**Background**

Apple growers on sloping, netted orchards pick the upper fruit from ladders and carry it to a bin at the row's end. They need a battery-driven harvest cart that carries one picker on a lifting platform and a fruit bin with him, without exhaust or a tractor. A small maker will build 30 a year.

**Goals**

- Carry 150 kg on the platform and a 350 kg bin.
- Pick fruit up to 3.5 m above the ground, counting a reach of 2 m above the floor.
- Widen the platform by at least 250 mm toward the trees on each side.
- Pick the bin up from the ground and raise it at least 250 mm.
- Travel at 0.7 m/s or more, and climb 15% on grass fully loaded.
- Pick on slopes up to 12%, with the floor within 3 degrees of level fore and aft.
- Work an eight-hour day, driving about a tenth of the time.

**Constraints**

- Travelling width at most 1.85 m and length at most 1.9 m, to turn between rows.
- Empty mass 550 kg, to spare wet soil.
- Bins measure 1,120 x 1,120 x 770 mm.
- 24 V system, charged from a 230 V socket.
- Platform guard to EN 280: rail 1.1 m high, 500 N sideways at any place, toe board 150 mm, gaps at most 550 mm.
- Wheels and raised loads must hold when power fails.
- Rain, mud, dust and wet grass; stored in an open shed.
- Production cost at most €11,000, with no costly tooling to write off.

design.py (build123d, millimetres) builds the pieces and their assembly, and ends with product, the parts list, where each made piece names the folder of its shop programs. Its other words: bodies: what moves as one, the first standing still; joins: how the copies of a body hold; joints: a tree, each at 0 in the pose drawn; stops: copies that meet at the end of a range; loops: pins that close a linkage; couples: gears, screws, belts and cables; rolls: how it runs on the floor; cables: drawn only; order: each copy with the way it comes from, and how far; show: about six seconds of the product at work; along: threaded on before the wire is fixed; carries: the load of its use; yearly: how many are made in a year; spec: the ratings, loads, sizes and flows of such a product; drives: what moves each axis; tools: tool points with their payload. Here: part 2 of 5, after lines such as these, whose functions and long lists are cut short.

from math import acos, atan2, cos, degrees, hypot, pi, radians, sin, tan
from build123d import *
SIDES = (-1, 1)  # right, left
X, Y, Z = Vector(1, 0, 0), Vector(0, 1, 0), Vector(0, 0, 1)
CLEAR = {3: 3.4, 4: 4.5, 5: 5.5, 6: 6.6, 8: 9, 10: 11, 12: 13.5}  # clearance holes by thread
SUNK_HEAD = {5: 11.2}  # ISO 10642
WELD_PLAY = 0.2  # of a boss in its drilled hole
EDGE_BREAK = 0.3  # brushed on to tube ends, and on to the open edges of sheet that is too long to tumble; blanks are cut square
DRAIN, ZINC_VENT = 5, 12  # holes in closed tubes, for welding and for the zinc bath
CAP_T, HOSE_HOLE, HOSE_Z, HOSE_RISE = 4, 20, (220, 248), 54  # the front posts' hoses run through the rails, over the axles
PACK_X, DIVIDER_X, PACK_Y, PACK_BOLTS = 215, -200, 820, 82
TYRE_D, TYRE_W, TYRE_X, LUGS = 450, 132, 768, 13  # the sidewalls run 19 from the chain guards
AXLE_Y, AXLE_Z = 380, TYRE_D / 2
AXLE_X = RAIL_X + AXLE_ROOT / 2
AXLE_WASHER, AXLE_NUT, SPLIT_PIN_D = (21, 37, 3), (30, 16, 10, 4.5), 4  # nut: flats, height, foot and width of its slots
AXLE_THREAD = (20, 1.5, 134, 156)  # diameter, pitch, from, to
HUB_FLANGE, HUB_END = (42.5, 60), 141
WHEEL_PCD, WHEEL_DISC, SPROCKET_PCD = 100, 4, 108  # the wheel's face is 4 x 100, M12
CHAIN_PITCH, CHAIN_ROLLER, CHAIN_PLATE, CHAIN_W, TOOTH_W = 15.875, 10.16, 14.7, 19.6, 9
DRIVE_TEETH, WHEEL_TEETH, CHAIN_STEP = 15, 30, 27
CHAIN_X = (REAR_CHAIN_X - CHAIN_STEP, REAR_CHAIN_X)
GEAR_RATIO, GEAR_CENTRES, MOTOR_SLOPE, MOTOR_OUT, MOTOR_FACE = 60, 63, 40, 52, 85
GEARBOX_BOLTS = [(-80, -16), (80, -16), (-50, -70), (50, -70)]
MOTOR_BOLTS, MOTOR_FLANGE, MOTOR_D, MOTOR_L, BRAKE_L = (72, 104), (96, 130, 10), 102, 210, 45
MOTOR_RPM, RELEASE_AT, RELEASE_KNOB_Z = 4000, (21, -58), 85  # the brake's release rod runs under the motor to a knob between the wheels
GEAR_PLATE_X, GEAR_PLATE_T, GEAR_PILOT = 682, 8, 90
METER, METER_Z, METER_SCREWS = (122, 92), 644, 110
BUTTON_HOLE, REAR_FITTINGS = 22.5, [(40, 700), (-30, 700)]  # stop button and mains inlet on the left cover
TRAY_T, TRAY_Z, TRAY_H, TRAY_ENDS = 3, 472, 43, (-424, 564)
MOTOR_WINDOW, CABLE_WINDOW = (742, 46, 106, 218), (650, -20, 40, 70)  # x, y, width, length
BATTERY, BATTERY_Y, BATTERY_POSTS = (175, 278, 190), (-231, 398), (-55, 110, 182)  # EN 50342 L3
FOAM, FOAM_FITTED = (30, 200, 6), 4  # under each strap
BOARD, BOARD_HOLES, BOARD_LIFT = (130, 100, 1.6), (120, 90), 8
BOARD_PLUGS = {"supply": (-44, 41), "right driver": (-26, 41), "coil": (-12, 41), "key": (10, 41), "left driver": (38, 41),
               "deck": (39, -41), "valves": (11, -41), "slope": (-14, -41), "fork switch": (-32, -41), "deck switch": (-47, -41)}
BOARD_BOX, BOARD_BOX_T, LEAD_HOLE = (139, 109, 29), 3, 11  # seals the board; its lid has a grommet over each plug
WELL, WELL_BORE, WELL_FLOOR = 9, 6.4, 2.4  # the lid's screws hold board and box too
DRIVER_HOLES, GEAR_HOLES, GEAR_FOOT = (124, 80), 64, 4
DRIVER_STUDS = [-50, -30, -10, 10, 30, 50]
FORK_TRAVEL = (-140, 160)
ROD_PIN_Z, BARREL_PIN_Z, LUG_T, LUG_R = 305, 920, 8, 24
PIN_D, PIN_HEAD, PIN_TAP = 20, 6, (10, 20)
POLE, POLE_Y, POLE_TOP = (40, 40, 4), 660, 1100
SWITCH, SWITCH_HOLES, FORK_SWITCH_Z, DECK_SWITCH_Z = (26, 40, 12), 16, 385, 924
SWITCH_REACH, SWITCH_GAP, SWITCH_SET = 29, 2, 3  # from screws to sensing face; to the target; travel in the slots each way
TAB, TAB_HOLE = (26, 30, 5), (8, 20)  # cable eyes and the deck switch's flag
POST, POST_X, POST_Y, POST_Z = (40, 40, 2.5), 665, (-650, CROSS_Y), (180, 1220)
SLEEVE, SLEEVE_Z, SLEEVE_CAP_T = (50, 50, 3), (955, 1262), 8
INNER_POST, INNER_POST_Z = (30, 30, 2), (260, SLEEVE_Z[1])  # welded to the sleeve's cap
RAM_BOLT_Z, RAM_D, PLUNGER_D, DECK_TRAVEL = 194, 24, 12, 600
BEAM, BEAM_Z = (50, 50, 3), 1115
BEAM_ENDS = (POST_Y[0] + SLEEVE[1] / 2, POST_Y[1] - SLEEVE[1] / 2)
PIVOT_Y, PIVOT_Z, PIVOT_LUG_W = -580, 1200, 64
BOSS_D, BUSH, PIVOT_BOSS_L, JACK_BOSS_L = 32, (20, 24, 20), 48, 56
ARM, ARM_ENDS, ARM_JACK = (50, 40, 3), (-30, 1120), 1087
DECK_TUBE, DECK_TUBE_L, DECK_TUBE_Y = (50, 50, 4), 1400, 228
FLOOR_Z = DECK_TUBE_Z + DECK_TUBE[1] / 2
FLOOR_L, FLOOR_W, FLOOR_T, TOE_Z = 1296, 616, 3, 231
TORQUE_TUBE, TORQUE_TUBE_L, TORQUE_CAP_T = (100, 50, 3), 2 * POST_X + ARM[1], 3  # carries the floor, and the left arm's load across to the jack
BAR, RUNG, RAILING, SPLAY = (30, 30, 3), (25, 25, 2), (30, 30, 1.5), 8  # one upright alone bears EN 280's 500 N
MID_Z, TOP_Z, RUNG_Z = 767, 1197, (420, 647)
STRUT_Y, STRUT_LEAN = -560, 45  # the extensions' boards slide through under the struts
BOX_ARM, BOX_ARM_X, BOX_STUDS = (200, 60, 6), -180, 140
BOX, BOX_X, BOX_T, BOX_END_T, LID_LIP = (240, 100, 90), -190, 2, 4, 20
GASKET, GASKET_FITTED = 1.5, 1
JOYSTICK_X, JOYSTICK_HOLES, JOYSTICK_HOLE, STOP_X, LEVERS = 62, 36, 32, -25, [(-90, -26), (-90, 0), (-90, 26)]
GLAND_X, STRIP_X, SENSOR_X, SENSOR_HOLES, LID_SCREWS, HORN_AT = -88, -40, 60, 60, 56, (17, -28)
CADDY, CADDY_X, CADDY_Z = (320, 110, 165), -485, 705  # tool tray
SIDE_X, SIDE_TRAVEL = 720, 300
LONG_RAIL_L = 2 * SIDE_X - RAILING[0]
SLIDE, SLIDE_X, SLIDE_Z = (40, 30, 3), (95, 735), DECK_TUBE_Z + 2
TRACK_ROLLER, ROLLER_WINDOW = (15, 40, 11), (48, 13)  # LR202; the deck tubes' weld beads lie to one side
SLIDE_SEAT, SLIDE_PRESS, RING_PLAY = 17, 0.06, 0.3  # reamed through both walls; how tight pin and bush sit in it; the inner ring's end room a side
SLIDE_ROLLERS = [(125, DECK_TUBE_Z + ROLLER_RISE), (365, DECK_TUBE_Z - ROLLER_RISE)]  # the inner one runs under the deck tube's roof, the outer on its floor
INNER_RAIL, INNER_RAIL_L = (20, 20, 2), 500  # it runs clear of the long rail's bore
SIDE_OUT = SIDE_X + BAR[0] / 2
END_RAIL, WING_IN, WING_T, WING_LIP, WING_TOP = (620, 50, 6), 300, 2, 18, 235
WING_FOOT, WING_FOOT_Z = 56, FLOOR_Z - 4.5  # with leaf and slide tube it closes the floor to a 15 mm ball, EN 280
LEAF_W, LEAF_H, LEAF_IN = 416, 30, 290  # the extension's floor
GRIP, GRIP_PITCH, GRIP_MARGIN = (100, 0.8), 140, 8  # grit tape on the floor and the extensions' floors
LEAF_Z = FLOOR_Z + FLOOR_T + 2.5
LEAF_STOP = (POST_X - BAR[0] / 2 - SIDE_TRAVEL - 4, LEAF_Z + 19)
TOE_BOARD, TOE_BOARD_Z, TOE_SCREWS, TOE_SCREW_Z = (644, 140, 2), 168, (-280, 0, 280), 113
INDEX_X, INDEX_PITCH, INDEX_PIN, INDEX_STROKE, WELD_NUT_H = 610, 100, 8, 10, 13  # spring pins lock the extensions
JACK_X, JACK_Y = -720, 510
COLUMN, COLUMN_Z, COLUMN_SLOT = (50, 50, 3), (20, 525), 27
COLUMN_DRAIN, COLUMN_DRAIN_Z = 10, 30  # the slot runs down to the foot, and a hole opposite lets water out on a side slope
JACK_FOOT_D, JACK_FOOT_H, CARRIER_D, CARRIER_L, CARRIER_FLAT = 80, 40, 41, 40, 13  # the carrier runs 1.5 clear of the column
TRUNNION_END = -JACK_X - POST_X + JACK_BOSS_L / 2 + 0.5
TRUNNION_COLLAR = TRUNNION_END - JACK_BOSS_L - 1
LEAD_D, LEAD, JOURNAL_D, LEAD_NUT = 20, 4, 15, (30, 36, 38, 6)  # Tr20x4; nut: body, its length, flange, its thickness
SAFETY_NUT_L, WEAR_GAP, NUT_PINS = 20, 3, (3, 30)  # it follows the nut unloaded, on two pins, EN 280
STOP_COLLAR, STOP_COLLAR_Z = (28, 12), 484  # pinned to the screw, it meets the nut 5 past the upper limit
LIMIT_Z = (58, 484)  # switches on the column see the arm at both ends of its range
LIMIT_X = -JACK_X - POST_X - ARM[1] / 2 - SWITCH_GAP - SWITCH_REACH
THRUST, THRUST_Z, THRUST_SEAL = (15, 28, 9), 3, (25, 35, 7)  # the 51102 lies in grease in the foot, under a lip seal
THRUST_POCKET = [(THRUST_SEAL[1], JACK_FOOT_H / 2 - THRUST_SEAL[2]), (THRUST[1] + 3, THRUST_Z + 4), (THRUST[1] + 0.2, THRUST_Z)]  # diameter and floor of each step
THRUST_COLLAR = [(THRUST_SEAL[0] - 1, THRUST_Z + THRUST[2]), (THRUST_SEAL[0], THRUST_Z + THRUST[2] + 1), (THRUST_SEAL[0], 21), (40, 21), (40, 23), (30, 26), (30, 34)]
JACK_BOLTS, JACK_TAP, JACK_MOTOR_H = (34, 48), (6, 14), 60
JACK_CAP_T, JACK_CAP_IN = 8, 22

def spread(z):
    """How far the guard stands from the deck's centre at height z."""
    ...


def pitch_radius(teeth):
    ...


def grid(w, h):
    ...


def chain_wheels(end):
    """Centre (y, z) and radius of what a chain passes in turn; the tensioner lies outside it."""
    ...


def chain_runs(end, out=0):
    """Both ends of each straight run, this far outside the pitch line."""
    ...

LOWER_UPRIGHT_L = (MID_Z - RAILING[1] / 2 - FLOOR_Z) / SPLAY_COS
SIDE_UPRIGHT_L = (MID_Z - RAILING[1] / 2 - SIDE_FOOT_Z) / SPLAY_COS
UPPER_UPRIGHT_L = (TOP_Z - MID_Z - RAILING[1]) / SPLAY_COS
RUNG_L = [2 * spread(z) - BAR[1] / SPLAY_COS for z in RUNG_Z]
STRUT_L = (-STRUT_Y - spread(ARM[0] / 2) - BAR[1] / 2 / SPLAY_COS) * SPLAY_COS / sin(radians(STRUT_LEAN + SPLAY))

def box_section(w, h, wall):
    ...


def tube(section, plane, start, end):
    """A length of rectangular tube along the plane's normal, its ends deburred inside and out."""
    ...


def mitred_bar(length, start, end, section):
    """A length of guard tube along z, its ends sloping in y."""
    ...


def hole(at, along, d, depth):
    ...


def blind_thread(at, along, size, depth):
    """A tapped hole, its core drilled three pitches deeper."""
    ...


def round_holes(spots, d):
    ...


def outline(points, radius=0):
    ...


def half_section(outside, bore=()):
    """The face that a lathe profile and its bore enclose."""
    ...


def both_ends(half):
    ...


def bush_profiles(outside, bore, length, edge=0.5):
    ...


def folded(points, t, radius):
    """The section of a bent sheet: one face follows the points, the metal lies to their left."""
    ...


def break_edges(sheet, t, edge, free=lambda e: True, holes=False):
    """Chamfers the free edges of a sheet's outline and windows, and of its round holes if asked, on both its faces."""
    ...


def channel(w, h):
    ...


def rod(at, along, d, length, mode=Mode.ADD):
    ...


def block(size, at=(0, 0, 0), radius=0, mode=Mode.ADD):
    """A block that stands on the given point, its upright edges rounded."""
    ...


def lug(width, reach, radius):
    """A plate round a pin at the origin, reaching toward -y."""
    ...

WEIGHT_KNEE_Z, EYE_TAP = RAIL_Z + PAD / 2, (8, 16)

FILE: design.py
def make_sleeve_cap():
    with BuildPart() as cap:
        with BuildSketch():
            RectangleRounded(SLEEVE[0] - 2, SLEEVE[1] - 2, 5)
            round_holes([(0, 0)], CLEAR[8])
        extrude(amount=SLEEVE_CAP_T)
    return cap.part


def make_tab():
    """Stands on its edge at y = 0."""
    with BuildPart() as tab:
        with BuildSketch() as plan:
            Rectangle(*TAB[:2], align=(Align.CENTER, Align.MIN))
            fillet(plan.vertices().group_by(Axis.Y)[-1], 8)
            round_holes([(0, TAB_HOLE[1])], TAB_HOLE[0])
        extrude(amount=TAB[2])
    return tab.part


def side_beam():
    tube(BEAM, Plane.ZX, *BEAM_ENDS)
    hole((0, 0, -BEAM[0] / 2), Z, DRAIN, BEAM[2])


def make_left_beam():
    with BuildPart() as beam:
        side_beam()
    return beam.part


def make_right_beam():
    with BuildPart() as beam:
        side_beam()
        hole((-BEAM[1] / 2, JACK_Y, 0), X, BOSS_D, BEAM[1])
    return beam.part


STRAP_HOOK = (-18, -42)  # from the pivot


def make_pivot_lug():
    with BuildPart() as plate:
        with BuildSketch(Plane.YZ):
            add(lug(PIVOT_LUG_W, PIVOT_Z - BEAM_Z + 10, LUG_R + 2))
            round_holes([STRAP_HOOK], 10)
        extrude(amount=LUG_T / 2, both=True)
    return plate.part


PIVOT_BOSS = bush_profiles(BOSS_D - WELD_PLAY, BUSH[1], PIVOT_BOSS_L)
JACK_BOSS = bush_profiles(BOSS_D - WELD_PLAY, BUSH[1], JACK_BOSS_L)


def make_pivot_boss():
    with BuildPart() as boss:
        revolve(half_section(*PIVOT_BOSS), Axis.Z)
    return boss.part


def make_jack_boss():
    with BuildPart() as boss:
        revolve(half_section(*JACK_BOSS), Axis.Z)
    return boss.part


# Deck and guard

def arm(bosses):
    with BuildPart() as beam:
        tube(ARM, Plane.ZX, *ARM_ENDS)
        for y in bosses:
            hole((-ARM[1] / 2, y, 0), X, BOSS_D, ARM[1])
    return beam.part


def make_right_arm():
    return arm((0, ARM_JACK))


def make_left_arm():
    return arm((0,))


def make_deck_tube():
    with BuildPart() as beam:
        tube(DECK_TUBE, Plane.YZ, -DECK_TUBE_L / 2, DECK_TUBE_L / 2)
    return beam.part


def make_torque_tube():
    with BuildPart() as beam:
        tube(TORQUE_TUBE, Plane.YZ, -TORQUE_TUBE_L / 2, TORQUE_TUBE_L / 2)
        hole((0, 0, -TORQUE_TUBE[1] / 2), Z, DRAIN, TORQUE_TUBE[2])
    return beam.part


def make_torque_cap():
    w, h, wall = TORQUE_TUBE
    with BuildPart() as cap:
        block((w - wall, h - wall, TORQUE_CAP_T), radius=1.5 * wall)
    return cap.part


def make_floor(edge=EDGE_BREAK):
    with BuildPart() as floor:
        extrude(Plane.YZ * folded(channel(FLOOR_W, TOE_Z - FLOOR_Z), FLOOR_T, FLOOR_T), amount=FLOOR_L / 2, both=True)
        break_edges(floor, FLOOR_T, edge)
    return floor.part


def guard_bar(length, start, end, section=BAR):
    mitred_bar(length, start, end, section)
    hole((0, section[1] / 2, 50), -Y, DRAIN, section[2])


def make_lower_upright():
    with BuildPart() as upright:
        guard_bar(LOWER_UPRIGHT_L, SPLAY, SPLAY)
    return upright.part


def make_side_upright():
    with BuildPart() as upright:
        guard_bar(SIDE_UPRIGHT_L, SPLAY, SPLAY)
    return upright.part


def make_upper_upright():
    with BuildPart() as upright:
        guard_bar(UPPER_UPRIGHT_L, SPLAY, SPLAY)
    return upright.part


def make_box_arm():
    with BuildPart() as plate:
        with BuildSketch(Plane.XZ):
            RectangleRounded(*BOX_ARM[:2], 5)
            round_holes([(BOX_X - BOX_ARM_X + s * BOX_STUDS / 2, 0) for s in SIDES], CLEAR[6])
        extrude(amount=BOX_ARM[2])
    return plate.part


def make_strut():
    with BuildPart() as strut:
        guard_bar(STRUT_L, STRUT_LEAN, STRUT_LEAN + SPLAY - 90)
    return strut.part


def make_long_rail():
    with BuildPart() as rail:
        tube(RAILING, Plane.YZ, -LONG_RAIL_L / 2, LONG_RAIL_L / 2)
    return rail.part


def make_index_rail():
    with BuildPart() as rail:
        tube(RAILING, Plane.YZ, -LONG_RAIL_L / 2, LONG_RAIL_L / 2)
        for s in SIDES:
            hole((s * INDEX_X, 0, -RAILING[1] / 2), Z, INDEX_PIN + 1, RAILING[2])
    return rail.part


def box_wall(width, height):
    """The flat wall that closes a folded channel."""
    half = width / 2 - BOX_T
    with BuildSketch() as wall:
        add(outline([(-half, BOX_T), (half, BOX_T), (half, height), (-half, height)]))
        fillet(wall.vertices().group_by(Axis.Y)[0], BOX_T)
    return wall.sketch


def make_tool_tray(edge=EDGE_BREAK):
    with BuildPart() as caddy:
        extrude(Plane.XZ * folded(channel(CADDY[0], CADDY[2]), BOX_T, BOX_T), amount=CADDY[1] / 2, both=True)
        for s in SIDES:
            hole((s * CADDY[0] / 3, 0, 0), Z, 8, BOX_T)
        break_edges(caddy, BOX_T, edge)
    return caddy.part


def make_tool_tray_side(edge=EDGE_BREAK):
    with BuildPart() as side:
        extrude(Plane.XZ * box_wall(CADDY[0], CADDY[2]), amount=BOX_T / 2, both=True)
        break_edges(side, BOX_T, edge)
    return side.part


def make_control_box():
    with BuildPart() as case:
        extrude(Plane.YZ * folded(channel(*BOX[1:]), BOX_T, BOX_T), amount=BOX[0] / 2, both=True)
        hole((GLAND_X, 0, 0), Z, 16.5, BOX_T)
        for s in SIDES:
            hole((s * BOX_STUDS / 2, BOX[1] / 2, BOX[2] / 2), -Y, 6, BOX_T)
            hole((SENSOR_X + s * SENSOR_HOLES / 2, 0, 0), Z, 4, BOX_T)
            hole((STRIP_X, s * SENSOR_HOLES / 2, 0), Z, 4, BOX_T)
    return case.part


LID_SCREW_Z = BOX[2] - 10


def make_control_box_end():
    with BuildPart() as end:
        extrude(Plane.YZ * box_wall(*BOX[1:]), amount=BOX_END_T / 2, both=True)
        for s in SIDES:
            hole((-BOX_END_T / 2, s * LID_SCREWS / 2, LID_SCREW_Z), X, 4, BOX_END_T)
    return end.part


def make_control_lid():
    half = BOX[0] / 2 + 0.2
    with BuildPart() as lid:
        path = [(-half, -LID_LIP), (-half, 0), (half, 0), (half, -LID_LIP)]
        extrude(Plane.XZ * folded(path, BOX_T, BOX_T / 2), amount=BOX[1] / 2, both=True)
        with BuildSketch():
            with Locations((JOYSTICK_X, 0)):
                Circle(JOYSTICK_HOLE / 2)
                with GridLocations(JOYSTICK_HOLES, JOYSTICK_HOLES, 2, 2):
                    Circle(CLEAR[4] / 2)
            with Locations((STOP_X, 0), HORN_AT):
                Circle(BUTTON_HOLE / 2)
            with Locations(*LEVERS):
                Circle(12.5 / 2)
        extrude(amount=BOX_T, mode=Mode.SUBTRACT)
        for s in SIDES:
            hole((-half - BOX_T, s * LID_SCREWS / 2, LID_SCREW_Z - BOX[2] - GASKET_FITTED), X, CLEAR[4], 2 * (half + BOX_T))
    return lid.part


# Side extensions

def make_slide_tube():
    with BuildPart() as slide:
        tube(SLIDE, Plane.YZ, *SLIDE_X)
        with BuildSketch():
            with Locations(*[(x, 0) for x, _ in SLIDE_ROLLERS]):
                SlotOverall(*ROLLER_WINDOW)
        extrude(amount=SLIDE[1] / 2, both=True, mode=Mode.SUBTRACT)
        for x, z in SLIDE_ROLLERS:
            hole((x, -SLIDE[0] / 2, z - SLIDE_Z), Y, SLIDE_SEAT, SLIDE[0])
    return slide.part


# Pin and bush are pressed flush into opposite walls of the tube, and the deck tube shuts them in. The roller's inner ring stands still under its load,
# so it slips on to the pin, and lies between the pin's shoulder and the bush: no press force passes through its balls
SLIDE_SHOULDER = (SLIDE[0] - TRACK_ROLLER[2]) / 2 - RING_PLAY
SLIDE_HEAD = [(SLIDE_SEAT - 1, 0), (SLIDE_SEAT + SLIDE_PRESS, 0.5), (SLIDE_SEAT + SLIDE_PRESS, SLIDE[2] + 0.5), (SLIDE_SEAT - 0.2, SLIDE[2] + 1), (SLIDE_SEAT - 0.2, SLIDE_SHOULDER)]
SLIDE_PIN = [*SLIDE_HEAD, (TRACK_ROLLER[0] - 0.02, SLIDE_SHOULDER), (TRACK_ROLLER[0] - 0.02, SLIDE[0] - 1), (TRACK_ROLLER[0] - 2, SLIDE[0])]
SLIDE_BUSH_BORE = [(TRACK_ROLLER[0] + 0.1, z) for z in (0, SLIDE_SHOULDER)]  # it keeps 0.06 of play on the pin once pressed in


def make_slide_pin():
    with BuildPart() as axle:
        revolve(half_section(SLIDE_PIN), Axis.Z)
    return axle.part


def make_slide_bush():
    with BuildPart() as bush:
        revolve(half_section(SLIDE_HEAD, SLIDE_BUSH_BORE), Axis.Z)
    return bush.part


def make_inner_rail():
    with BuildPart() as rail:
        tube(INNER_RAIL, Plane.YZ, 0, INNER_RAIL_L)
        for out in range(0, SIDE_TRAVEL + 1, INDEX_PITCH):
            hole((INNER_RAIL_L - LONG_RAIL_L / 2 + INDEX_X - out, 0, -INNER_RAIL[1] / 2), Z, INDEX_PIN + 1, INNER_RAIL[2])
    return rail.part


def side_rail_half(z):
    return spread(z) + RAILING[0] / 2 + 3


def make_side_mid_rail():
    with BuildPart() as rail:
        tube(RAILING, Plane.ZX, -side_rail_half(MID_Z), side_rail_half(MID_Z))
    return rail.part


def make_side_top_rail():
    with BuildPart() as rail:
        tube(RAILING, Plane.ZX, -side_rail_half(TOP_Z), side_rail_half(TOP_Z))
    return rail.part


def make_lower_rung():
    with BuildPart() as rung:
        guard_bar(RUNG_L[0], SPLAY, -SPLAY, RUNG)
    return rung.part


def make_upper_rung():
    with BuildPart() as rung:
        guard_bar(RUNG_L[1], SPLAY, -SPLAY, RUNG)
    return rung.part


def make_end_rail(edge=EDGE_BREAK):
    with BuildPart() as rail:
        with BuildSketch(Plane.YZ):
            Rectangle(*END_RAIL[:2], align=(Align.CENTER, Align.MIN))
            round_holes([(y, TOE_SCREW_Z - LEAF_Z) for y in TOE_SCREWS], 6)
        extrude(amount=END_RAIL[2])
        break_edges(rail, END_RAIL[2], edge)
    return rail.part


WING_L = SIDE_OUT + END_RAIL[2] - WING_IN


def make_wing(edge=EDGE_BREAK):
    """The toe board of the extension's ends; its lip rides over the fixed one, its foot under the fixed floor."""
    path = [(WING_T - WING_FOOT, WING_FOOT_Z), (WING_T, WING_FOOT_Z), (WING_T, WING_TOP), (WING_T - WING_LIP, WING_TOP)]
    with BuildPart() as wing:
        extrude(Plane.YZ * folded(path, WING_T, WING_T), amount=WING_L / 2, both=True)
        break_edges(wing, WING_T, edge)
    return wing.part


def make_extension_floor(edge=EDGE_BREAK):
    with BuildPart() as leaf:
        extrude(Plane.YZ.offset(LEAF_IN) * folded(channel(LEAF_W, LEAF_H), FLOOR_T, FLOOR_T), amount=SIDE_OUT - LEAF_IN, dir=X)
        hole((LEAF_STOP[0], LEAF_W / 2, LEAF_STOP[1] - LEAF_Z), -Y, CLEAR[8], FLOOR_T)
        break_edges(leaf, FLOOR_T, edge)
    return leaf.part


def make_toe_board(edge=EDGE_BREAK):
    with BuildPart() as board:
        with BuildSketch(Plane.YZ):
            RectangleRounded(*TOE_BOARD[:2], 5)
            round_holes([(y, TOE_SCREW_Z - TOE_BOARD_Z) for y in TOE_SCREWS], CLEAR[6])
        extrude(amount=TOE_BOARD[2])
        break_edges(board, TOE_BOARD[2], edge)
    return board.part


# Levelling jack

def trunnion_profile(d, length):
    """A barrel about z = 0 with a collar and a journal."""
    return [(d - 2, -length / 2), (d, 1 - length / 2), (d, length / 2 - 1), (d - 2, length / 2), (26, length / 2), (26, TRUNNION_COLLAR),
            (PIN_D - 0.05, TRUNNION_COLLAR), (PIN_D - 0.05, TRUNNION_END - 1), (PIN_D - 2, TRUNNION_END)]


JACK_FOOT = trunnion_profile(JACK_FOOT_D, COLUMN[0] + 2)
CARRIER = trunnion_profile(CARRIER_D, CARRIER_L)
CARRIER_SCREW = 6


def make_jack_foot():
    with BuildPart() as foot:
        revolve(Rot(0, 90, 0) * half_section(JACK_FOOT), Axis.X)
        split(bisect_by=Plane.XY.offset(JACK_FOOT_H / 2), keep=Keep.BOTTOM)
        split(bisect_by=Plane.XY.offset(-JACK_FOOT_H / 2), keep=Keep.TOP)
        blind_thread((TRUNNION_END, 0, 0), -X, *PIN_TAP)
        hole((0, 0, JACK_FOOT_H / 2), -Z, JOURNAL_D + 1, JACK_FOOT_H)
        for d, floor in THRUST_POCKET:
            hole((0, 0, floor), Z, d, JACK_FOOT_H / 2 - floor)
        for x, y in grid(*JACK_BOLTS):
            blind_thread((x, y, -JACK_FOOT_H / 2), Z, *JACK_TAP)
    return foot.part


JACK_CAP_SCREW_Z = COLUMN_Z[1] - JACK_CAP_IN / 2


def make_jack_column():
    with BuildPart() as column:
        tube(COLUMN, Plane.XY, *COLUMN_Z)
        block((COLUMN[0], COLUMN_SLOT, COLUMN_Z[1]), (COLUMN[0] / 2, 0, 0), mode=Mode.SUBTRACT)
        hole((-COLUMN[0] / 2, 0, COLUMN_DRAIN_Z), X, COLUMN_DRAIN, COLUMN[2])
        hole((0, -COLUMN[1] / 2, JACK_CAP_SCREW_Z), Y, CLEAR[4], COLUMN[1])
        for z in LIMIT_Z:
            for s in SIDES:
                hole((LIMIT_X, -COLUMN[1] / 2, z + s * SWITCH_HOLES / 2), Y, 3, COLUMN[2])
    return column.part


def make_nut_carrier():
    with BuildPart() as carrier:
        revolve(Rot(0, 90, 0) * half_section(CARRIER), Axis.X)
        split(bisect_by=Plane.XY.offset(-CARRIER_FLAT), keep=Keep.TOP)
        blind_thread((TRUNNION_END, 0, 0), -X, *PIN_TAP)
        hole((0, 0, -CARRIER_FLAT), Z, LEAD_NUT[0], CARRIER_D)
        hole((-CARRIER_L / 2, 0, 0), X, CARRIER_SCREW, CARRIER_L / 2)
    return carrier.part


JACK_CAP_PLUG = COLUMN[0] - 2 * COLUMN[2] - 0.2
JACK_CAP_TAP = (4, 10)


def make_jack_cap():
    with BuildPart() as cap:
        block((COLUMN[0], COLUMN[1], JACK_CAP_T), radius=2 * COLUMN[2])
        block((JACK_CAP_PLUG, JACK_CAP_PLUG, JACK_CAP_IN), (0, 0, -JACK_CAP_IN), COLUMN[2] + 1)
        hole((0, 0, -JACK_CAP_IN), Z, JOURNAL_D + 0.1, JACK_CAP_IN)
        for s in SIDES:
            blind_thread((0, s * JACK_CAP_PLUG / 2, -JACK_CAP_IN / 2), Y * -s, *JACK_CAP_TAP)
    return cap.part


# Logic board and its box

BOARD_TOP, BOARD_LID_Z = BOARD_LIFT + BOARD[2], BOARD_BOX[2] + GASKET_FITTED


def make_logic_board():
    with BuildPart() as board:
        with BuildSketch():
            RectangleRounded(*BOARD[:2], 3)
            round_holes(grid(*BOARD_HOLES), 3.2)
        extrude(amount=BOARD[2])
    return board.part


def board_box_wall(height):
    (w, h, _), t = BOARD_BOX, BOARD_BOX_T
    extrude(box_section(w, h, t), amount=height, dir=Z)


def make_board_box():
    with BuildPart() as box:
        block((*BOARD_BOX[:2], BOARD_BOX_T), radius=2 * BOARD_BOX_T)
        board_box_wall(BOARD_BOX[2])
        for x, y in grid(*BOARD_HOLES):
            rod((x, y, 0), Z, WELL - 1, BOARD_LIFT)
            hole((x, y, 0), Z, CLEAR[3], BOARD_LIFT)
    return box.part


def make_board_lid():
    """Its wells stand on the board, and so set the gasket's squeeze."""
    height = BOARD_LID_Z + BOARD_BOX_T - BOARD_TOP
    with BuildPart() as lid:
        block((*BOARD_BOX[:2], BOARD_BOX_T), (0, 0, BOARD_LID_Z), 2 * BOARD_BOX_T)
        for x, y in grid(*BOARD_HOLES):
            rod((x, y, BOARD_TOP), Z, WELL, height)
            hole((x, y, BOARD_TOP), Z, CLEAR[3], WELL_FLOOR)
            hole((x, y, BOARD_TOP + WELL_FLOOR), Z, WELL_BORE, height)
        for x, y in BOARD_PLUGS.values():
            hole((x, y, BOARD_LID_Z), Z, LEAD_HOLE, BOARD_BOX_T)
    return lid.part


# Standard parts, to ISO and DIN sizes

HEX = {6: (10, 4, 5.2), 8: (13, 5.3, 6.8), 10: (16, 6.4, 8.4), 12: (18, 7.5, 10.8), 16: (24, 10, 14.8), 20: (30, 12.5, 18)}  # flats, head, nut
ROUND_HEAD = {"ISO4762": {4: (7, 4, 3), 6: (10, 6, 5), 8: (13, 8, 6)}, "ISO7380": {4: (7.6, 2.2, 2.5), 6: (10.5, 3.3, 4), 8: (14, 4.4, 5), 10: (17.5, 5.5, 6)},
              "ISO7045": {3: (5.6, 2.4, 2), 4: (8, 3.1, 2.5)}}  # diameter, height, recess


def hexagon(flats, height, z=0, mode=Mode.ADD):
    with BuildSketch(Plane.XY.offset(z)) as section:
        RegularPolygon(flats / 2, 6, major_radius=False)
    extrude(section.sketch, amount=height, mode=mode)


def make_screw(standard, size, length):
    with BuildPart() as screw:
        if standard == "ISO4017":
            hexagon(*HEX[size][:2])
        elif standard == "ISO10642":
            revolve(half_section([(size, (size - SUNK_HEAD[size]) / 2), (SUNK_HEAD[size], 0)]), Axis.Z)
        elif standard != "ISO4026":
            d, height, key = ROUND_HEAD[standard][size]
            crown = [(d, 0.9 * height), (0.9 * d, height)] if standard == "ISO4762" else [(d, 0.15 * height), (0.85 * d, 0.55 * height), (0.55 * d, height)]
            revolve(half_section([(d, 0), *crown]), Axis.Z)
            hexagon(key, height / 2, height / 2, Mode.SUBTRACT)
        rod((0, 0, 0), -Z, size, length)
        if standard == "ISO10642":
            hexagon(round(2 * size / 3), size / 3, -size / 3, Mode.SUBTRACT)
    return screw.part


def make_stud(size, length):
    with BuildPart() as stud:
        rod((0, 0, 0), Z, size, length)
    return stud.part


def make_nut(size, flats, height, insert=0):
    with BuildPart() as nut:
        hexagon(flats, height)
        if insert:
            revolve(half_section([(0.94 * flats, height), (0.8 * flats, height + insert)]), Axis.Z)
        hole((0, 0, 0), Z, size, height + insert)
    return nut.part


def make_ring(bore, outside, width):
    with BuildPart() as ring:
        rod((0, 0, 0), Z, outside, width)
        hole((0, 0, 0), Z, bore, width)
    return ring.part


def race(bearing):
    return bearing[0] + 0.32 * (bearing[1] - bearing[0])


def make_inner_ring(bearing):
    return make_ring(bearing[0], race(bearing), bearing[2])


def make_outer_ring(bearing):
    return make_ring(race(bearing) + 0.1, *bearing[1:])


def cup_bore(bearing, z):
    """Of a taper roller bearing; z runs from the cone's back face."""
    _, outside, width, _, cup = bearing
    return outside - 10 + (width - z) * 6.5 / cup


def make_bearing_cone(bearing):
    """With its rollers and their cage."""
    bore, outside, width, cone, cup = bearing
    rib, rollers = (bore + outside) / 2, [(cup_bore(bearing, z) - 0.1, z) for z in (width - cup, cone - 1)]
    with BuildPart() as ring:
        revolve(half_section([(rib, 0), (rib, 2), *rollers, (bore + 6, cone)], [(bore, 0), (bore, cone)]), Axis.Z)
    return ring.part


def make_bearing_cup(bearing):
    _, outside, width, _, cup = bearing
    ends = (width - cup, width)
    with BuildPart() as ring:
        revolve(half_section([(outside, z) for z in ends], [(cup_bore(bearing, z), z) for z in ends]), Axis.Z)
    return ring.part


def make_lip_seal(shaft, outside, width):
    """Its back lies at z = 0; it is drawn as fitted."""
    lip = [(shaft + 2, 0), (shaft + 2, width / 2), (shaft, 0.7 * width), (shaft, 0.8 * width), (shaft + 4, 0.8 * width), (shaft + 4, 1.5), (outside - 3, 1.5), (outside - 3, width)]
    with BuildPart() as seal:
        revolve(half_section([(outside, 0), (outside, width)], lip), Axis.Z)
    return seal.part


def make_slotted_nut():
    flats, height, foot, slot = AXLE_NUT
    with BuildPart() as nut:
        hexagon(flats, foot)
        rod((0, 0, 0), Z, flats - 2, height)
        with BuildSketch(Plane.XY.offset(foot)):
            with PolarLocations(0, 3, angular_range=180):
                Rectangle(flats, slot)
        extrude(amount=height - foot, mode=Mode.SUBTRACT)
        hole((0, 0, 0), Z, AXLE_THREAD[0], height)
    return nut.part


def make_split_pin():
    # Its legs are drawn before they are spread
    crown = AXLE_NUT[0] / 2 - 1
    with BuildPart() as cotter:
        rod((crown + 2, 0, 0), -X, SPLIT_PIN_D - 0.3, 2 * crown + 8)
        rod((crown + 3.7, 0, -2), Z, 7.4, 4)
        hole((crown + 3.7, 0, -2), Z, 3, 4)
    return cotter.part


def make_eye_bolt():
    with BuildPart() as eye:
        with Locations(Location((0, 0, 18), (0, 90, 0))):
            Torus(14, 3.9)
        rod((0, 0, 0), Z, 20, 6)
        rod((0, 0, 0), -Z, EYE_TAP[0], 13)
    return eye.part


def make_key():
    with BuildPart() as key:
        with BuildSketch(Plane.YZ):
            SlotOverall(KEY_L, 8, rotation=90)
        extrude(amount=7)
    return key.part


def make_hub_cap():
    with BuildPart() as cap:
        revolve(half_section([(51, -7), (52.6, -6), (52.6, 0), (58, 0), (58, 2), (50, 3), (46, 21), (40, 24)], [(47, -7), (42, 19), (38, 22), (0, 22), (0, 24)]), Axis.Z)
    return cap.part


def make_tube_plug(section):
    # Its ribs are 1 larger than the bore as sold, and are drawn as fitted
    w, h, wall = section
    with BuildPart() as plug:
        block((w, h, 3), radius=2 * wall)
        block((w - 2 * wall - 2, h - 2 * wall - 2, 12), (0, 0, -12), wall)
        for z in (-4, -8, -12):
            block((w - 2 * wall + 0.1, h - 2 * wall + 0.1, 1.5), (0, 0, z), wall + 0.05)
        block((w - 2 * wall - 6, h - 2 * wall - 6, 12), (0, 0, -12), mode=Mode.SUBTRACT)
    return plug.part


def make_index_body():
    """Its thread ends at z = 0; the pin's collar runs in its chamber."""
    with BuildPart() as body:
        rod((0, 0, 0), Z, 16, WELD_NUT_H)
        hexagon(19, 8, WELD_NUT_H)
        hole((0, 0, 0), Z, INDEX_PIN + 0.05, WELD_NUT_H + 8)
        hole((0, 0, 3), Z, 11.2, 3 + INDEX_STROKE)
    return body.part


def make_index_pin():
    knob = WELD_NUT_H + 8.5
    with BuildPart() as bolt:
        revolve(half_section([(INDEX_PIN - 2, -INDEX_STROKE), (INDEX_PIN, 1 - INDEX_STROKE), (INDEX_PIN, 3), (11, 3), (11, 6), (INDEX_PIN, 6), (INDEX_PIN, knob),
                              (16, knob), (16, knob + 10), (31, knob + 14), (31, knob + 18), (20, knob + 22)]), Axis.Z)
    return bolt.part


# Wheels

RIM_MID = TYRE_X - AXLE_X - HUB_FLANGE[1]
BEAD_D, RIM_W = 202, 96
DISH_STEPS = [(136, 28), (148, 31), (151, 53), (163, 56)]  # two rings pressed into the disc


def make_rim():
    half = [(228, -RIM_W / 2 - 3), (228, -RIM_W / 2), (BEAD_D, -RIM_W / 2), (BEAD_D, -26), (176, -16)]
    under = [(BEAD_D - 6, -RIM_W / 2 - 3), (BEAD_D - 6, -28), (170, -18)]
    with BuildPart() as rim:
        revolve(Pos(0, 0, RIM_MID) * half_section(both_ends(half), both_ends(under)), Axis.Z)
        revolve(half_section([(138, 0), *[(d + 6, z - WHEEL_DISC) for d, z in DISH_STEPS], (173, RIM_MID - 12), (173, RIM_MID - 4)],
                             [(64, 0), (64, WHEEL_DISC), (133, WHEEL_DISC), *DISH_STEPS, (168, RIM_MID - 4)]), Axis.Z)
        with PolarLocations(WHEEL_PCD / 2, 4):
            Cylinder(CLEAR[12] / 2, 3 * WHEEL_DISC, mode=Mode.SUBTRACT)
        rod((64, 64, RIM_MID + 20), (-0.4, -0.4, 0.8), 9, 30)  # valve
    return rim.part


def tread_bar(s):
    crown = both_ends([(350, -56), (372, 1 - TYRE_W / 2), (424, 1 - TYRE_W / 2), (440, -51), (TYRE_D, -24)])
    with BuildPart() as bar:
        with BuildSketch(Plane.YZ.offset(160)):
            add(outline([(y, s * z) for y, z in ((-42, -4), (-22, -6), (8, 31), (40, 72), (16, 72), (-12, 34))][::s]))
        extrude(amount=70, dir=X)
        revolve(Rot(0, 0, 180) * half_section(crown, both_ends([(346, -54), (378, -49), (402, -26)])), Axis.Z, mode=Mode.INTERSECT)
    return bar.part


def make_tyre():
    outside = [(BEAD_D, -RIM_W / 2), (228, -RIM_W / 2), (250, -57), (290, -64), (330, -TYRE_W / 2), (366, -62), (396, -51), (412, -27)]
    inside = [(BEAD_D, -38), (240, -38), (300, -52), (360, -50), (392, -25)]
    bars = [tread_bar(s) for s in SIDES]
    with BuildPart() as tyre:
        revolve(Rot(0, 0, -5) * half_section(both_ends(outside), both_ends(inside)), Axis.Z)
        add([bars[k % 2].rotate(Axis.Z, k * 180 / LUGS, transform=True) for k in range(2 * LUGS)])
    return tyre.part


# Sprockets, chains, gearboxes, motors and the lead screw have catalogue sizes

def toothed_disc(teeth):
    r, seat = pitch_radius(teeth), CHAIN_ROLLER / 2 + 0.1
    with BuildSketch() as disc:
        Circle(r + 4)
        with PolarLocations(r, teeth):
            Circle(seat, mode=Mode.SUBTRACT)
            add(outline([(-2, -4.7), (6, -8), (6, 8), (-2, 4.7)]), mode=Mode.SUBTRACT)
    return disc.sketch


def make_wheel_sprocket():
    with BuildPart() as sprocket:
        extrude(toothed_disc(WHEEL_TEETH), amount=TOOTH_W, dir=Z)
        Hole(85 / 2)
        with PolarLocations(SPROCKET_PCD / 2, 4, 45):
            Hole(CLEAR[10] / 2)
    return sprocket.part


SPROCKET_Z = CHAIN_X[0] - TOOTH_W / 2 - GEAR_PLATE_X - GEAR_PLATE_T  # from the gearbox's face
KEY_L, KEY_Z, KEY_FLOOR, KEY_SCREW_Z = 40, SPROCKET_Z + 22, 8.5, (CHAIN_STEP + TOOTH_W) / 2


def make_drive_sprocket():
    with BuildPart() as sprocket:
        rod((0, 0, 0), Z, 55, 42)
        for z in (0, CHAIN_STEP):
            extrude(Pos(0, 0, z) * toothed_disc(DRIVE_TEETH), amount=TOOTH_W, dir=Z)
        Hole(25 / 2)
        block((15.8, 8, 42), (7.9, 0, 0), mode=Mode.SUBTRACT)
        hole((0, 0, KEY_SCREW_Z), X, 6, 30)
    return sprocket.part

def chain_band(end):
    with BuildSketch() as band:
        for out, mode in ((CHAIN_PLATE / 2, Mode.ADD), (-CHAIN_PLATE / 2, Mode.SUBTRACT)):
            runs = chain_runs(end, out)
            with BuildLine():
                for (centre, r), (a, b), (c, d) in zip(chain_wheels(end), [runs[-1], *runs], runs):
                    crown = ((b - a).normalized() - (d - c).normalized()).normalized()
                    ThreePointArc(b, centre + crown * abs(r + out), c)
                    Line(c, d)
            make_face(mode=mode)
    return band.sketch


def make_chain(end):
    # Two unbroken rows of plates astride the teeth, as wide as the pins, with the rollers of the free runs
    rollers = [a + (b - a).normalized() * (k * CHAIN_PITCH) for a, b in chain_runs(end) for k in range(3, int((b - a).length / CHAIN_PITCH) - 2)]
    with BuildPart() as chain:
        for s in SIDES:
            extrude(Plane.YZ.offset(s * (TOOTH_W / 2 + 0.05)) * chain_band(end), amount=(CHAIN_W - TOOTH_W) / 2 - 0.05, dir=X * s)
        with BuildSketch(Plane.YZ):
            with Locations(*rollers):
                Circle(CHAIN_ROLLER / 2)
        extrude(amount=TOOTH_W / 2 + 1, both=True)
    return chain.part


INPUT_AXIS = Vector(0, GEAR_CENTRES, MOTOR_OUT)


def gearbox_case(s):
    """z runs outward from the mounting face along the output, x along the input."""
    with BuildPart() as case:
        extrude(outline([(-94, 10), (-94, -26), (-60, -84), (60, -84), (94, -26), (70, 10), (40, 56), (-40, 56)], 8), amount=10, dir=Z)
        rod((0, 0, -5), Z, GEAR_PILOT, 5)
        rod((0, 0, 0), Z, 124, 92)
        rod((0, 0, 92), Z, 84, 12)
        with BuildSketch(Plane.XY.offset(92)):
            with PolarLocations(50, 8):
                Rectangle(22, 6)
        extrude(amount=9)
        rod(INPUT_AXIS - X * 70, X, 76, 70 + MOTOR_FACE)
        with BuildSketch(Plane.YZ.offset(MOTOR_FACE)):
            with Locations((GEAR_CENTRES, MOTOR_OUT)):
                RectangleRounded(MOTOR_FLANGE[1], MOTOR_FLANGE[0], 10)
                round_holes(grid(*MOTOR_BOLTS[::-1]), 8)
        extrude(amount=-10)
        for x, y in GEARBOX_BOLTS:
            hole((x, y, 0), Z, CLEAR[8], 10)
        hole((0, 0, -5), Z, 25.1, 95)
        hole((0, 0, MOTOR_OUT - 12.1), Z, 101, 24.2)
        hole(INPUT_AXIS - X * 50.1, X, 24.1, 50.1 + MOTOR_FACE)
        if s < 0:
            mirror(about=Plane.XZ, mode=Mode.REPLACE)
    return case.part


def make_gearbox_output():
    with BuildPart() as shaft:
        rod((0, 0, SPROCKET_Z), Z, 25, 88 - SPROCKET_Z)
        rod((0, 0, MOTOR_OUT - 12), Z, 100, 24)
        with BuildSketch(Plane.YZ.offset(KEY_FLOOR)):
            with Locations((0, KEY_Z)):
                SlotOverall(KEY_L, 8, rotation=90)
        extrude(amount=5, mode=Mode.SUBTRACT)
    return shaft.part


def flatted(d, at, length, mode=Mode.ADD):
    """A shaft end or its socket, with a driving flat."""
    with BuildSketch(Plane.XY.offset(at)) as section:
        Circle(d / 2)
        with Locations((d - 1.5, 0)):
            Rectangle(d, d, mode=Mode.SUBTRACT)
    extrude(section.sketch, amount=length, mode=mode)


def make_gearbox_input():
    with BuildPart() as sleeve:
        rod((0, 0, -2), -Z, 24, 48 + MOTOR_FACE)
        flatted(14, -32, 30, Mode.SUBTRACT)
    return sleeve.part


MOTOR_STUDS = [(s * 18, 62, 180) for s in SIDES]


def make_motor():
    with BuildPart() as motor:
        block(MOTOR_FLANGE, radius=10)
        rod((0, 0, 0), Z, MOTOR_D - 10, MOTOR_L)
        rod((0, 0, 16), Z, MOTOR_D, MOTOR_L - 16)
        for x, y, z in MOTOR_STUDS:
            rod((x, 40, z), Y, 14, y - 40)
        block((12, 24, 8), (RELEASE_AT[0], RELEASE_AT[1] + 6, RELEASE_KNOB_Z + 40), 3)  # guides the release rod
        hole((*RELEASE_AT, RELEASE_KNOB_Z), Z, 6.2, MOTOR_L)
        for x, y in grid(*MOTOR_BOLTS):
            hole((x, y, 0), Z, CLEAR[8], MOTOR_FLANGE[2])
        hole((0, 0, 0), Z, 17.1, MOTOR_L)
        hole((0, 0, 29.9), Z, 71, 130.2)
    return motor.part


def make_motor_rotor():
    with BuildPart() as rotor:
        rod((0, 0, -2), Z, 17, MOTOR_L + BRAKE_L + 12)
        rod((0, 0, 30), Z, 70, 130)
        flatted(14, -30, 28)
    return rotor.part


RELEASE_LEVER_Z = BRAKE_L - 14


def make_brake():
    with BuildPart() as brake:
        rod((0, 0, 0), Z, 98, BRAKE_L)
        block((12, 26, 8), (RELEASE_AT[0], RELEASE_AT[1] + 7, RELEASE_LEVER_Z), 3)  # release lever
        hole((0, 0, 0), Z, 17.5, BRAKE_L)
    return brake.part


def make_brake_release():
    # Its pull and the latch that holds it for towing stay inside the unit
    knob = [(12, 0), (18, 3), (18, 15), (6, 22)]
    with BuildPart() as release:
        revolve(half_section([*knob, (6, MOTOR_L + RELEASE_LEVER_Z - RELEASE_KNOB_Z)]), Axis.Z)
    return release.part


def make_encoder():
    with BuildPart() as encoder:
        rod((0, 0, 0), Z, 50, 20)
        hole((0, 0, 0), Z, 17.5, 12)
    return encoder.part


def make_lead_screw():
    seat = THRUST_Z + THRUST[2]
    with BuildPart() as screw:
        revolve(half_section(THRUST_COLLAR), Axis.Z)
        rod((0, 0, seat), Z, LEAD_D, COLUMN_Z[1] - JACK_CAP_IN - 0.5 - seat)
        rod((0, 0, -JACK_FOOT_H / 2 - 2), Z, JOURNAL_D, COLUMN_Z[1] + JACK_FOOT_H / 2)
        rod((0, 0, seat), -Z, JOURNAL_D + 0.012, THRUST[2] / 2)
        rod((0, 0, STOP_COLLAR_Z), Z, *STOP_COLLAR)
        flatted(JOURNAL_D, -JACK_FOOT_H / 2 - 32, 30)
    return screw.part


def make_lead_nut():
    body, length, flange, thickness = LEAD_NUT
    with BuildPart() as nut:
        rod((0, 0, 0), Z, body, length - thickness)
        rod((0, 0, 0), -Z, flange, thickness)
        hole((0, 0, -thickness), Z, LEAD_D + 0.1, length)
        for s in SIDES:
            hole((0, s * NUT_PINS[1] / 2, -thickness), Z, NUT_PINS[0] + 0.05, thickness - 0.5)
    return nut.part


def make_safety_nut():
    with BuildPart() as nut:
        rod((0, 0, 0), -Z, LEAD_NUT[2], SAFETY_NUT_L)
        for d, start, length in ((7, -1, 4), (4, 3, 3), (6.5, 6, 4)):  # a grease nipple, in the column's slot
            rod((LEAD_NUT[2] / 2 + start, 0, 5 - SAFETY_NUT_L), X, d, length)
        hole((0, 0, 0), -Z, LEAD_D + 0.1, SAFETY_NUT_L)
        for s in SIDES:
            rod((0, s * NUT_PINS[1] / 2, 0), Z, NUT_PINS[0], WEAR_GAP + 2.5)
    return nut.part


JACK_MOTOR_AXIS = (-34, -42)


def make_jack_motor():
    with BuildPart() as motor:
        block((48, 62, 24), (0, 0, -24), 6)
        rod((0, 0, -24), -Z, 80, JACK_MOTOR_H - 24)
        rod((JACK_MOTOR_AXIS[0], -30, JACK_MOTOR_AXIS[1]), Y, 30, 80)
        rod((JACK_MOTOR_AXIS[0], 32, JACK_MOTOR_AXIS[1]), Y, 62, 100)
        for x, y in grid(*JACK_BOLTS):
            hole((x, y, 0), -Z, CLEAR[6], JACK_MOTOR_H)
        hole((0, 0, 0), -Z, 26.1, 50.1)
    return motor.part


def make_jack_motor_output():
    with BuildPart() as sleeve:
        rod((0, 0, -2), -Z, 26, 48)
        flatted(JOURNAL_D, -35, 33, Mode.SUBTRACT)
    return sleeve.part


# Bought hydraulics, to catalogue sizes; the slim deck cylinders are built to length by a cylinder maker

RAM_FOOT, RAM_FOOT_W = POST_Z[0] + 2, 34
PLUNGER_TOP = SLEEVE_Z[1]
RAM_GLAND = POST_Z[1] - 40


def make_ram():
    with BuildPart() as ram:
        block((RAM_FOOT_W, RAM_FOOT_W, INNER_POST_Z[0] - 2 - RAM_FOOT), (0, 0, RAM_FOOT), 4)
        rod((0, 0, RAM_FOOT), Z, RAM_D, RAM_GLAND + 30 - RAM_FOOT)
        rod((9.6, 9.6, RAM_FOOT), Z, 4, RAM_GLAND + 10 - RAM_FOOT)  # feeds the rod side
        hole((0, 0, RAM_GLAND), Z, PLUNGER_D + 0.1, 30)
        hole((0, 0, RAM_GLAND), -Z, 20, DECK_TRAVEL + 20)
        hole((0, -20, RAM_BOLT_Z), Y, 8.1, 40)
        for z in HOSE_Z:
            hole((0, RAM_FOOT_W / 2, z), -Y, 9, 10)  # ports G1/8
    return ram.part


def make_plunger():
    with BuildPart() as plunger:
        rod((0, 0, RAM_GLAND - DECK_TRAVEL), -Z, 19.9, 20)
        rod((0, 0, PLUNGER_TOP), -Z, PLUNGER_D, PLUNGER_TOP - RAM_GLAND + DECK_TRAVEL)
        hole((0, 0, PLUNGER_TOP), -Z, 8, 20)
    return plunger.part


GLAND_Z = ROD_PIN_Z + FORK_TRAVEL[1] + 40
PISTON_Z = GLAND_Z + 30 - FORK_TRAVEL[0]
FORK_PORT = (36, 0, GLAND_Z + 18)


def cylinder_eye(z):
    rod((1 - POLE[0] / 2, 0, z), X, 40, POLE[0] - 2)
    hole((-POLE[0] / 2, 0, z), X, PIN_D + 0.05, POLE[0])


def make_fork_barrel():
    with BuildPart() as barrel:
        rod((0, 0, GLAND_Z), Z, 50, BARREL_PIN_Z - 34 - GLAND_Z)
        rod((0, 0, BARREL_PIN_Z - 12), -Z, 28, 24)
        rod(FORK_PORT, -X, 20, 16)  # port G1/4
        cylinder_eye(BARREL_PIN_Z)
        hole((0, 0, GLAND_Z), Z, 20.1, 30)
        hole((0, 0, GLAND_Z + 30), Z, 40, FORK_TRAVEL[1] - FORK_TRAVEL[0] + 30)
    return barrel.part


def make_fork_rod():
    with BuildPart() as piston:
        rod((0, 0, ROD_PIN_Z), Z, 20, PISTON_Z - ROD_PIN_Z)
        rod((0, 0, PISTON_Z), Z, 39.9, 30)
        cylinder_eye(ROD_PIN_Z)
    return piston.part


PUMP_STUDS = [(-150, s * 20, 130) for s in SIDES]
VALVE_PLUG = (0, 0, 176)


def make_power_pack():
    with BuildPart() as pack:
        block((70, 120, 120))
        rod((-35, 0, 62), -X, 114, 150)
        rod((35, 0, 62), X, 116, 190)
        rod((170, 0, 110), Z, 34, 26)  # filler
        block((64, 100, 22), (0, 0, 120))
        for x, y in grid(34, 60):
            rod((x, y, 142), Z, 30, 42)  # valve coils
        block((22, 22, VALVE_PLUG[2] - 142), (0, 0, 142))
        for x, y, z in PUMP_STUDS:
            rod((x, y, z), -Z, 12, 22)
        for s in SIDES:
            hole((0, s * PACK_BOLTS / 2, 0), Z, 10, 20)
    return pack.part


DIVIDER, DIVIDER_RAIL = (360, 104, 92), (320, 32, 40)
DIVIDER_ROW, DIVIDER_PITCH, DIVIDER_HEAD = -40, 40, 165  # eight ports in a row on the valve rail; the heads at both ends
DIVIDER_PLUG = (-DIVIDER_HEAD, 12, DIVIDER[2] + 24)


def make_flow_divider():
    """Four equal pistons on one rod, so that each deck cylinder gets the same oil whatever its load."""
    length, width, height = DIVIDER
    with BuildPart() as divider:
        block((length, width, 14), radius=6)
        rod((-DIVIDER_HEAD, 12, 50), X, 76, 2 * DIVIDER_HEAD)
        for s in SIDES:
            block((length - 2 * DIVIDER_HEAD, 80, height), (s * DIVIDER_HEAD, 12, 0), 6)
        block(DIVIDER_RAIL, (0, (DIVIDER_RAIL[1] - width) / 2, 0), 4)
        rod(DIVIDER_PLUG, -Z, 22, 24)  # stroke sensor and pressure transducer
        for s in SIDES:
            hole((0, s * PACK_BOLTS / 2, 0), Z, 10, 20)
    return divider.part


# Bought electrics, to catalogue sizes

def make_battery():
    w, length, height = BATTERY
    x, y, z = BATTERY_POSTS
    with BuildPart() as battery:
        block((w, length, z - 10), radius=6)
        block((w / 2 + 18, length - 4, height), (w / 4 - 11, 0, 0), 6)
        for s in SIDES:
            rod((x, s * y, height), -Z, 18, 20)
    return battery.part


DRIVER_STUD = (-34, 40)  # y, top
DRIVER_PLUGS = (-36, -12, 12, 36)


def make_driver():
    with BuildPart() as driver:
        block((136, 96, GEAR_FOOT), radius=4)
        block((112, 92, 28), radius=3)
        with Locations((0, 4, 28)):
            with GridLocations(10, 0, 11, 1):
                Box(3, 40, 28)
        for x in DRIVER_STUDS:
            rod((x, DRIVER_STUD[0], 0), Z, 10, DRIVER_STUD[1])
        for x in DRIVER_PLUGS:
            block((16, 10, DRIVER_STUD[1]), (x, 36, 0))
        for x, y in grid(*DRIVER_HOLES):
            hole((x, y, 0), Z, CLEAR[4], GEAR_FOOT)
    return driver.part


GEAR_STUD, ISOLATOR_STUD, FUSE_BOX = (14, 52), 26, (50, 46, 36)  # x and top of the studs


def switchgear(body, studs=SIDES):
    """A unit on two feet, with its main studs on top."""
    block((22, GEAR_HOLES + 12, GEAR_FOOT), radius=4)
    block(body, radius=5)
    for s in studs:
        rod((s * GEAR_STUD[0], -10, 0), Z, 10, GEAR_STUD[1])
    for s in SIDES:
        hole((0, s * GEAR_HOLES / 2, 0), Z, CLEAR[4], GEAR_FOOT)


def make_contactor():
    with BuildPart() as contactor:
        switchgear((50, 50, 40))
        block((16, 8, GEAR_STUD[1]), (0, 16, 0))  # plug of coil and auxiliary contact
    return contactor.part


def make_fuse():
    with BuildPart() as fuse:
        switchgear((54, 46, 30))
        block((18, 16, 44), (0, -10, 0), 2)
    return fuse.part


def make_fuse_box():
    """Its lid comes off upward; the leads enter at the +y end."""
    w, length, height = FUSE_BOX
    with BuildPart() as box:
        switchgear(FUSE_BOX, ())
        block((w + 3, length + 3, 5), (0, 0, height - 5), 6)
    return box.part


def make_isolator():
    """Its studs stand through the tray, its handle below."""
    with BuildPart() as isolator:
        switchgear((50, 52, 34), ())
        for s in SIDES:
            rod((0, s * GEAR_STUD[0], 0), -Z, 10, ISOLATOR_STUD)
        rod((0, 0, 0), Z, 30, 42)
        block((40, 10, 56), radius=3)
    return isolator.part


def make_charger():
    with BuildPart() as charger:
        block((BOARD[0], BOARD[1], GEAR_FOOT + 1), radius=3)
        block((108, 96, 46), radius=4)
        with Locations((0, 0, 46)):
            with GridLocations(12, 0, 8, 1):
                Box(3, 56, 14)
        for x, y in grid(*BOARD_HOLES):
            hole((x, y, 0), Z, CLEAR[3], GEAR_FOOT + 1)
    return charger.part


def make_meter():
    with BuildPart() as meter:
        block((*METER, 6), radius=5)
        block((METER[0] - 26, METER[1] - 22, 30), (0, 0, -30), 3)
        block((84, 34, 2), (0, 18, 4), 2, Mode.SUBTRACT)
        rod((0, -22, 6), Z, 24, 5)
        block((3, 20, 14), (0, -22, 11))  # key
        for s in SIDES:
            hole((s * METER_SCREWS / 2, 0, 0), Z, CLEAR[4], 6)
    return meter.part


BUTTON_DEPTH = 42


def make_stop_button():
    with BuildPart() as button:
        revolve(half_section([(20, -BUTTON_DEPTH), (20, -14), (22, -14), (22, 0), (30, 0), (30, 10), (20, 10), (20, 22), (40, 24), (40, 32), (30, 38), (12, 40)]), Axis.Z)
    return button.part


def make_mains_inlet():
    with BuildPart() as inlet:
        revolve(half_section([(20, -BUTTON_DEPTH), (20, -14), (22, -14), (22, 0), (32, 0), (32, 4), (26, 4), (26, 18)]), Axis.Z)
        hole((0, 0, 18), -Z, 19, 12)
    return inlet.part


def make_horn():
    with BuildPart() as horn:
        revolve(half_section([(20, -BUTTON_DEPTH), (20, -14), (22, -14), (22, 0), (30, 0), (30, 8), (26, 10)]), Axis.Z)
        hole((0, 0, 10), -Z, 6, 4)
    return horn.part


def make_lever_switch():
    """The body lies under the panel's inner face at z = 0."""
    with BuildPart() as switch:
        block((28, 16, 24), (0, 0, -24), 2)
        rod((0, 0, 0), Z, 12, 11)
        revolve(half_section([(4, 11), (6, 27), (3, 30)]), Axis.Z)
    return switch.part


def make_joystick():
    with BuildPart() as joystick:
        block((46, 46, 40), (0, 0, -40), 4)
        revolve(half_section([(30, 0), (30, 8), (12, 30), (12, 46), (24, 56), (26, 84), (16, 94)]), Axis.Z)
        block((10, 8, 20), (0, 11, 60), 3)  # dead-man trigger
        for x, y in grid(JOYSTICK_HOLES, JOYSTICK_HOLES):
            hole((x, y, 0), -Z, 4, 10)
    return joystick.part


def make_tilt_sensor():
    with BuildPart() as sensor:
        block((SENSOR_HOLES + 12, 44, GEAR_FOOT), radius=4)
        block((46, 44, 20), radius=4)
        for s in SIDES:
            hole((s * SENSOR_HOLES / 2, 0, 0), Z, CLEAR[4], GEAR_FOOT)
    return sensor.part


STRIP = (20, 50, 16)


def make_terminal_strip():
    with BuildPart() as strip:
        block((12, SENSOR_HOLES + 12, GEAR_FOOT), radius=4)
        block(STRIP, radius=1)
        for s in SIDES:
            hole((0, s * SENSOR_HOLES / 2, 0), Z, CLEAR[4], GEAR_FOOT)
    return strip.part


def make_proximity_switch():
    with BuildPart() as switch:
        block(SWITCH, (0, SWITCH_REACH - SWITCH[1] / 2, 0), 2)
        with BuildSketch():
            with GridLocations(SWITCH_HOLES, 0, 2, 1):
                SlotCenterToCenter(2 * SWITCH_SET, CLEAR[3], rotation=90)
        extrude(amount=SWITCH[2], mode=Mode.SUBTRACT)
    return switch.part


def make_gland():
    with BuildPart() as gland:
        hexagon(19, 3.5)
        revolve(half_section([(16, -8), (16, 5.5), (21, 5.5), (21, 20), (15, 25)]), Axis.Z)
        hole((0, 0, -8), Z, 8, 33)
    return gland.part


def make_edge_trim():
    _, _, w, length = CABLE_WINDOW
    with BuildPart() as trim:
        block((w + 6, length + 6, TRAY_T + 3), (0, 0, -1.5), 11)
        block((w + 8, length + 8, TRAY_T), mode=Mode.SUBTRACT)
        block((w, length, TRAY_T), radius=8)
        block((w - 4, length - 4, TRAY_T + 3), (0, 0, -1.5), 6, Mode.SUBTRACT)
    return trim.part


def make_grommet(d, bore, t, flange, barb=3):
    groove = [(d - 1, -barb), (d + 2, 0), (d, 0), (d, t), (flange, t), (flange, t + 2)]
    with BuildPart() as grommet:
        revolve(half_section(groove, [(bore, -barb), (bore, t + 2)]), Axis.Z)
    return grommet.part


def make_board_gasket():
    with BuildPart() as gasket:
        board_box_wall(GASKET)
    return gasket.part


def make_lid_gasket():
    with BuildPart() as gasket:
        block((BOX[0] - 2, BOX[1], GASKET))
        block((BOX[0] - 16, BOX[1] - 14, GASKET), mode=Mode.SUBTRACT)
    return gasket.part


def make_strap_foam():
    with BuildPart() as foam:
        block(FOAM)
    return foam.part


def make_grip_tape(length):
    with BuildPart() as tape:
        block((length - 2 * GRIP_MARGIN, *GRIP), radius=10)
    return tape.part


# Places

def on(point, normal, x=None):
    return Plane(point, x_dir=x, z_dir=normal).location


def half_turn(s):
    return Rot(0, 0, 0 if s > 0 else 180)


def up(z):
    return Pos(0, 0, z)


FLIP = Rot(180, 0, 0)
WHEELS = [(s, e * AXLE_Y) for s in SIDES for e in SIDES]  # right front, right rear, left front, left rear
ENDS = [on((s * AXLE_X, y, AXLE_Z), X * s, Y) for s, y in WHEELS]
SPROCKETS = [end * up(CHAIN_X[y > 0] - TOOTH_W / 2 - AXLE_X) for end, (s, y) in zip(ENDS, WHEELS)]
MOTOR_WAY = Vector(0, cos(radians(MOTOR_SLOPE)), sin(radians(MOTOR_SLOPE)))
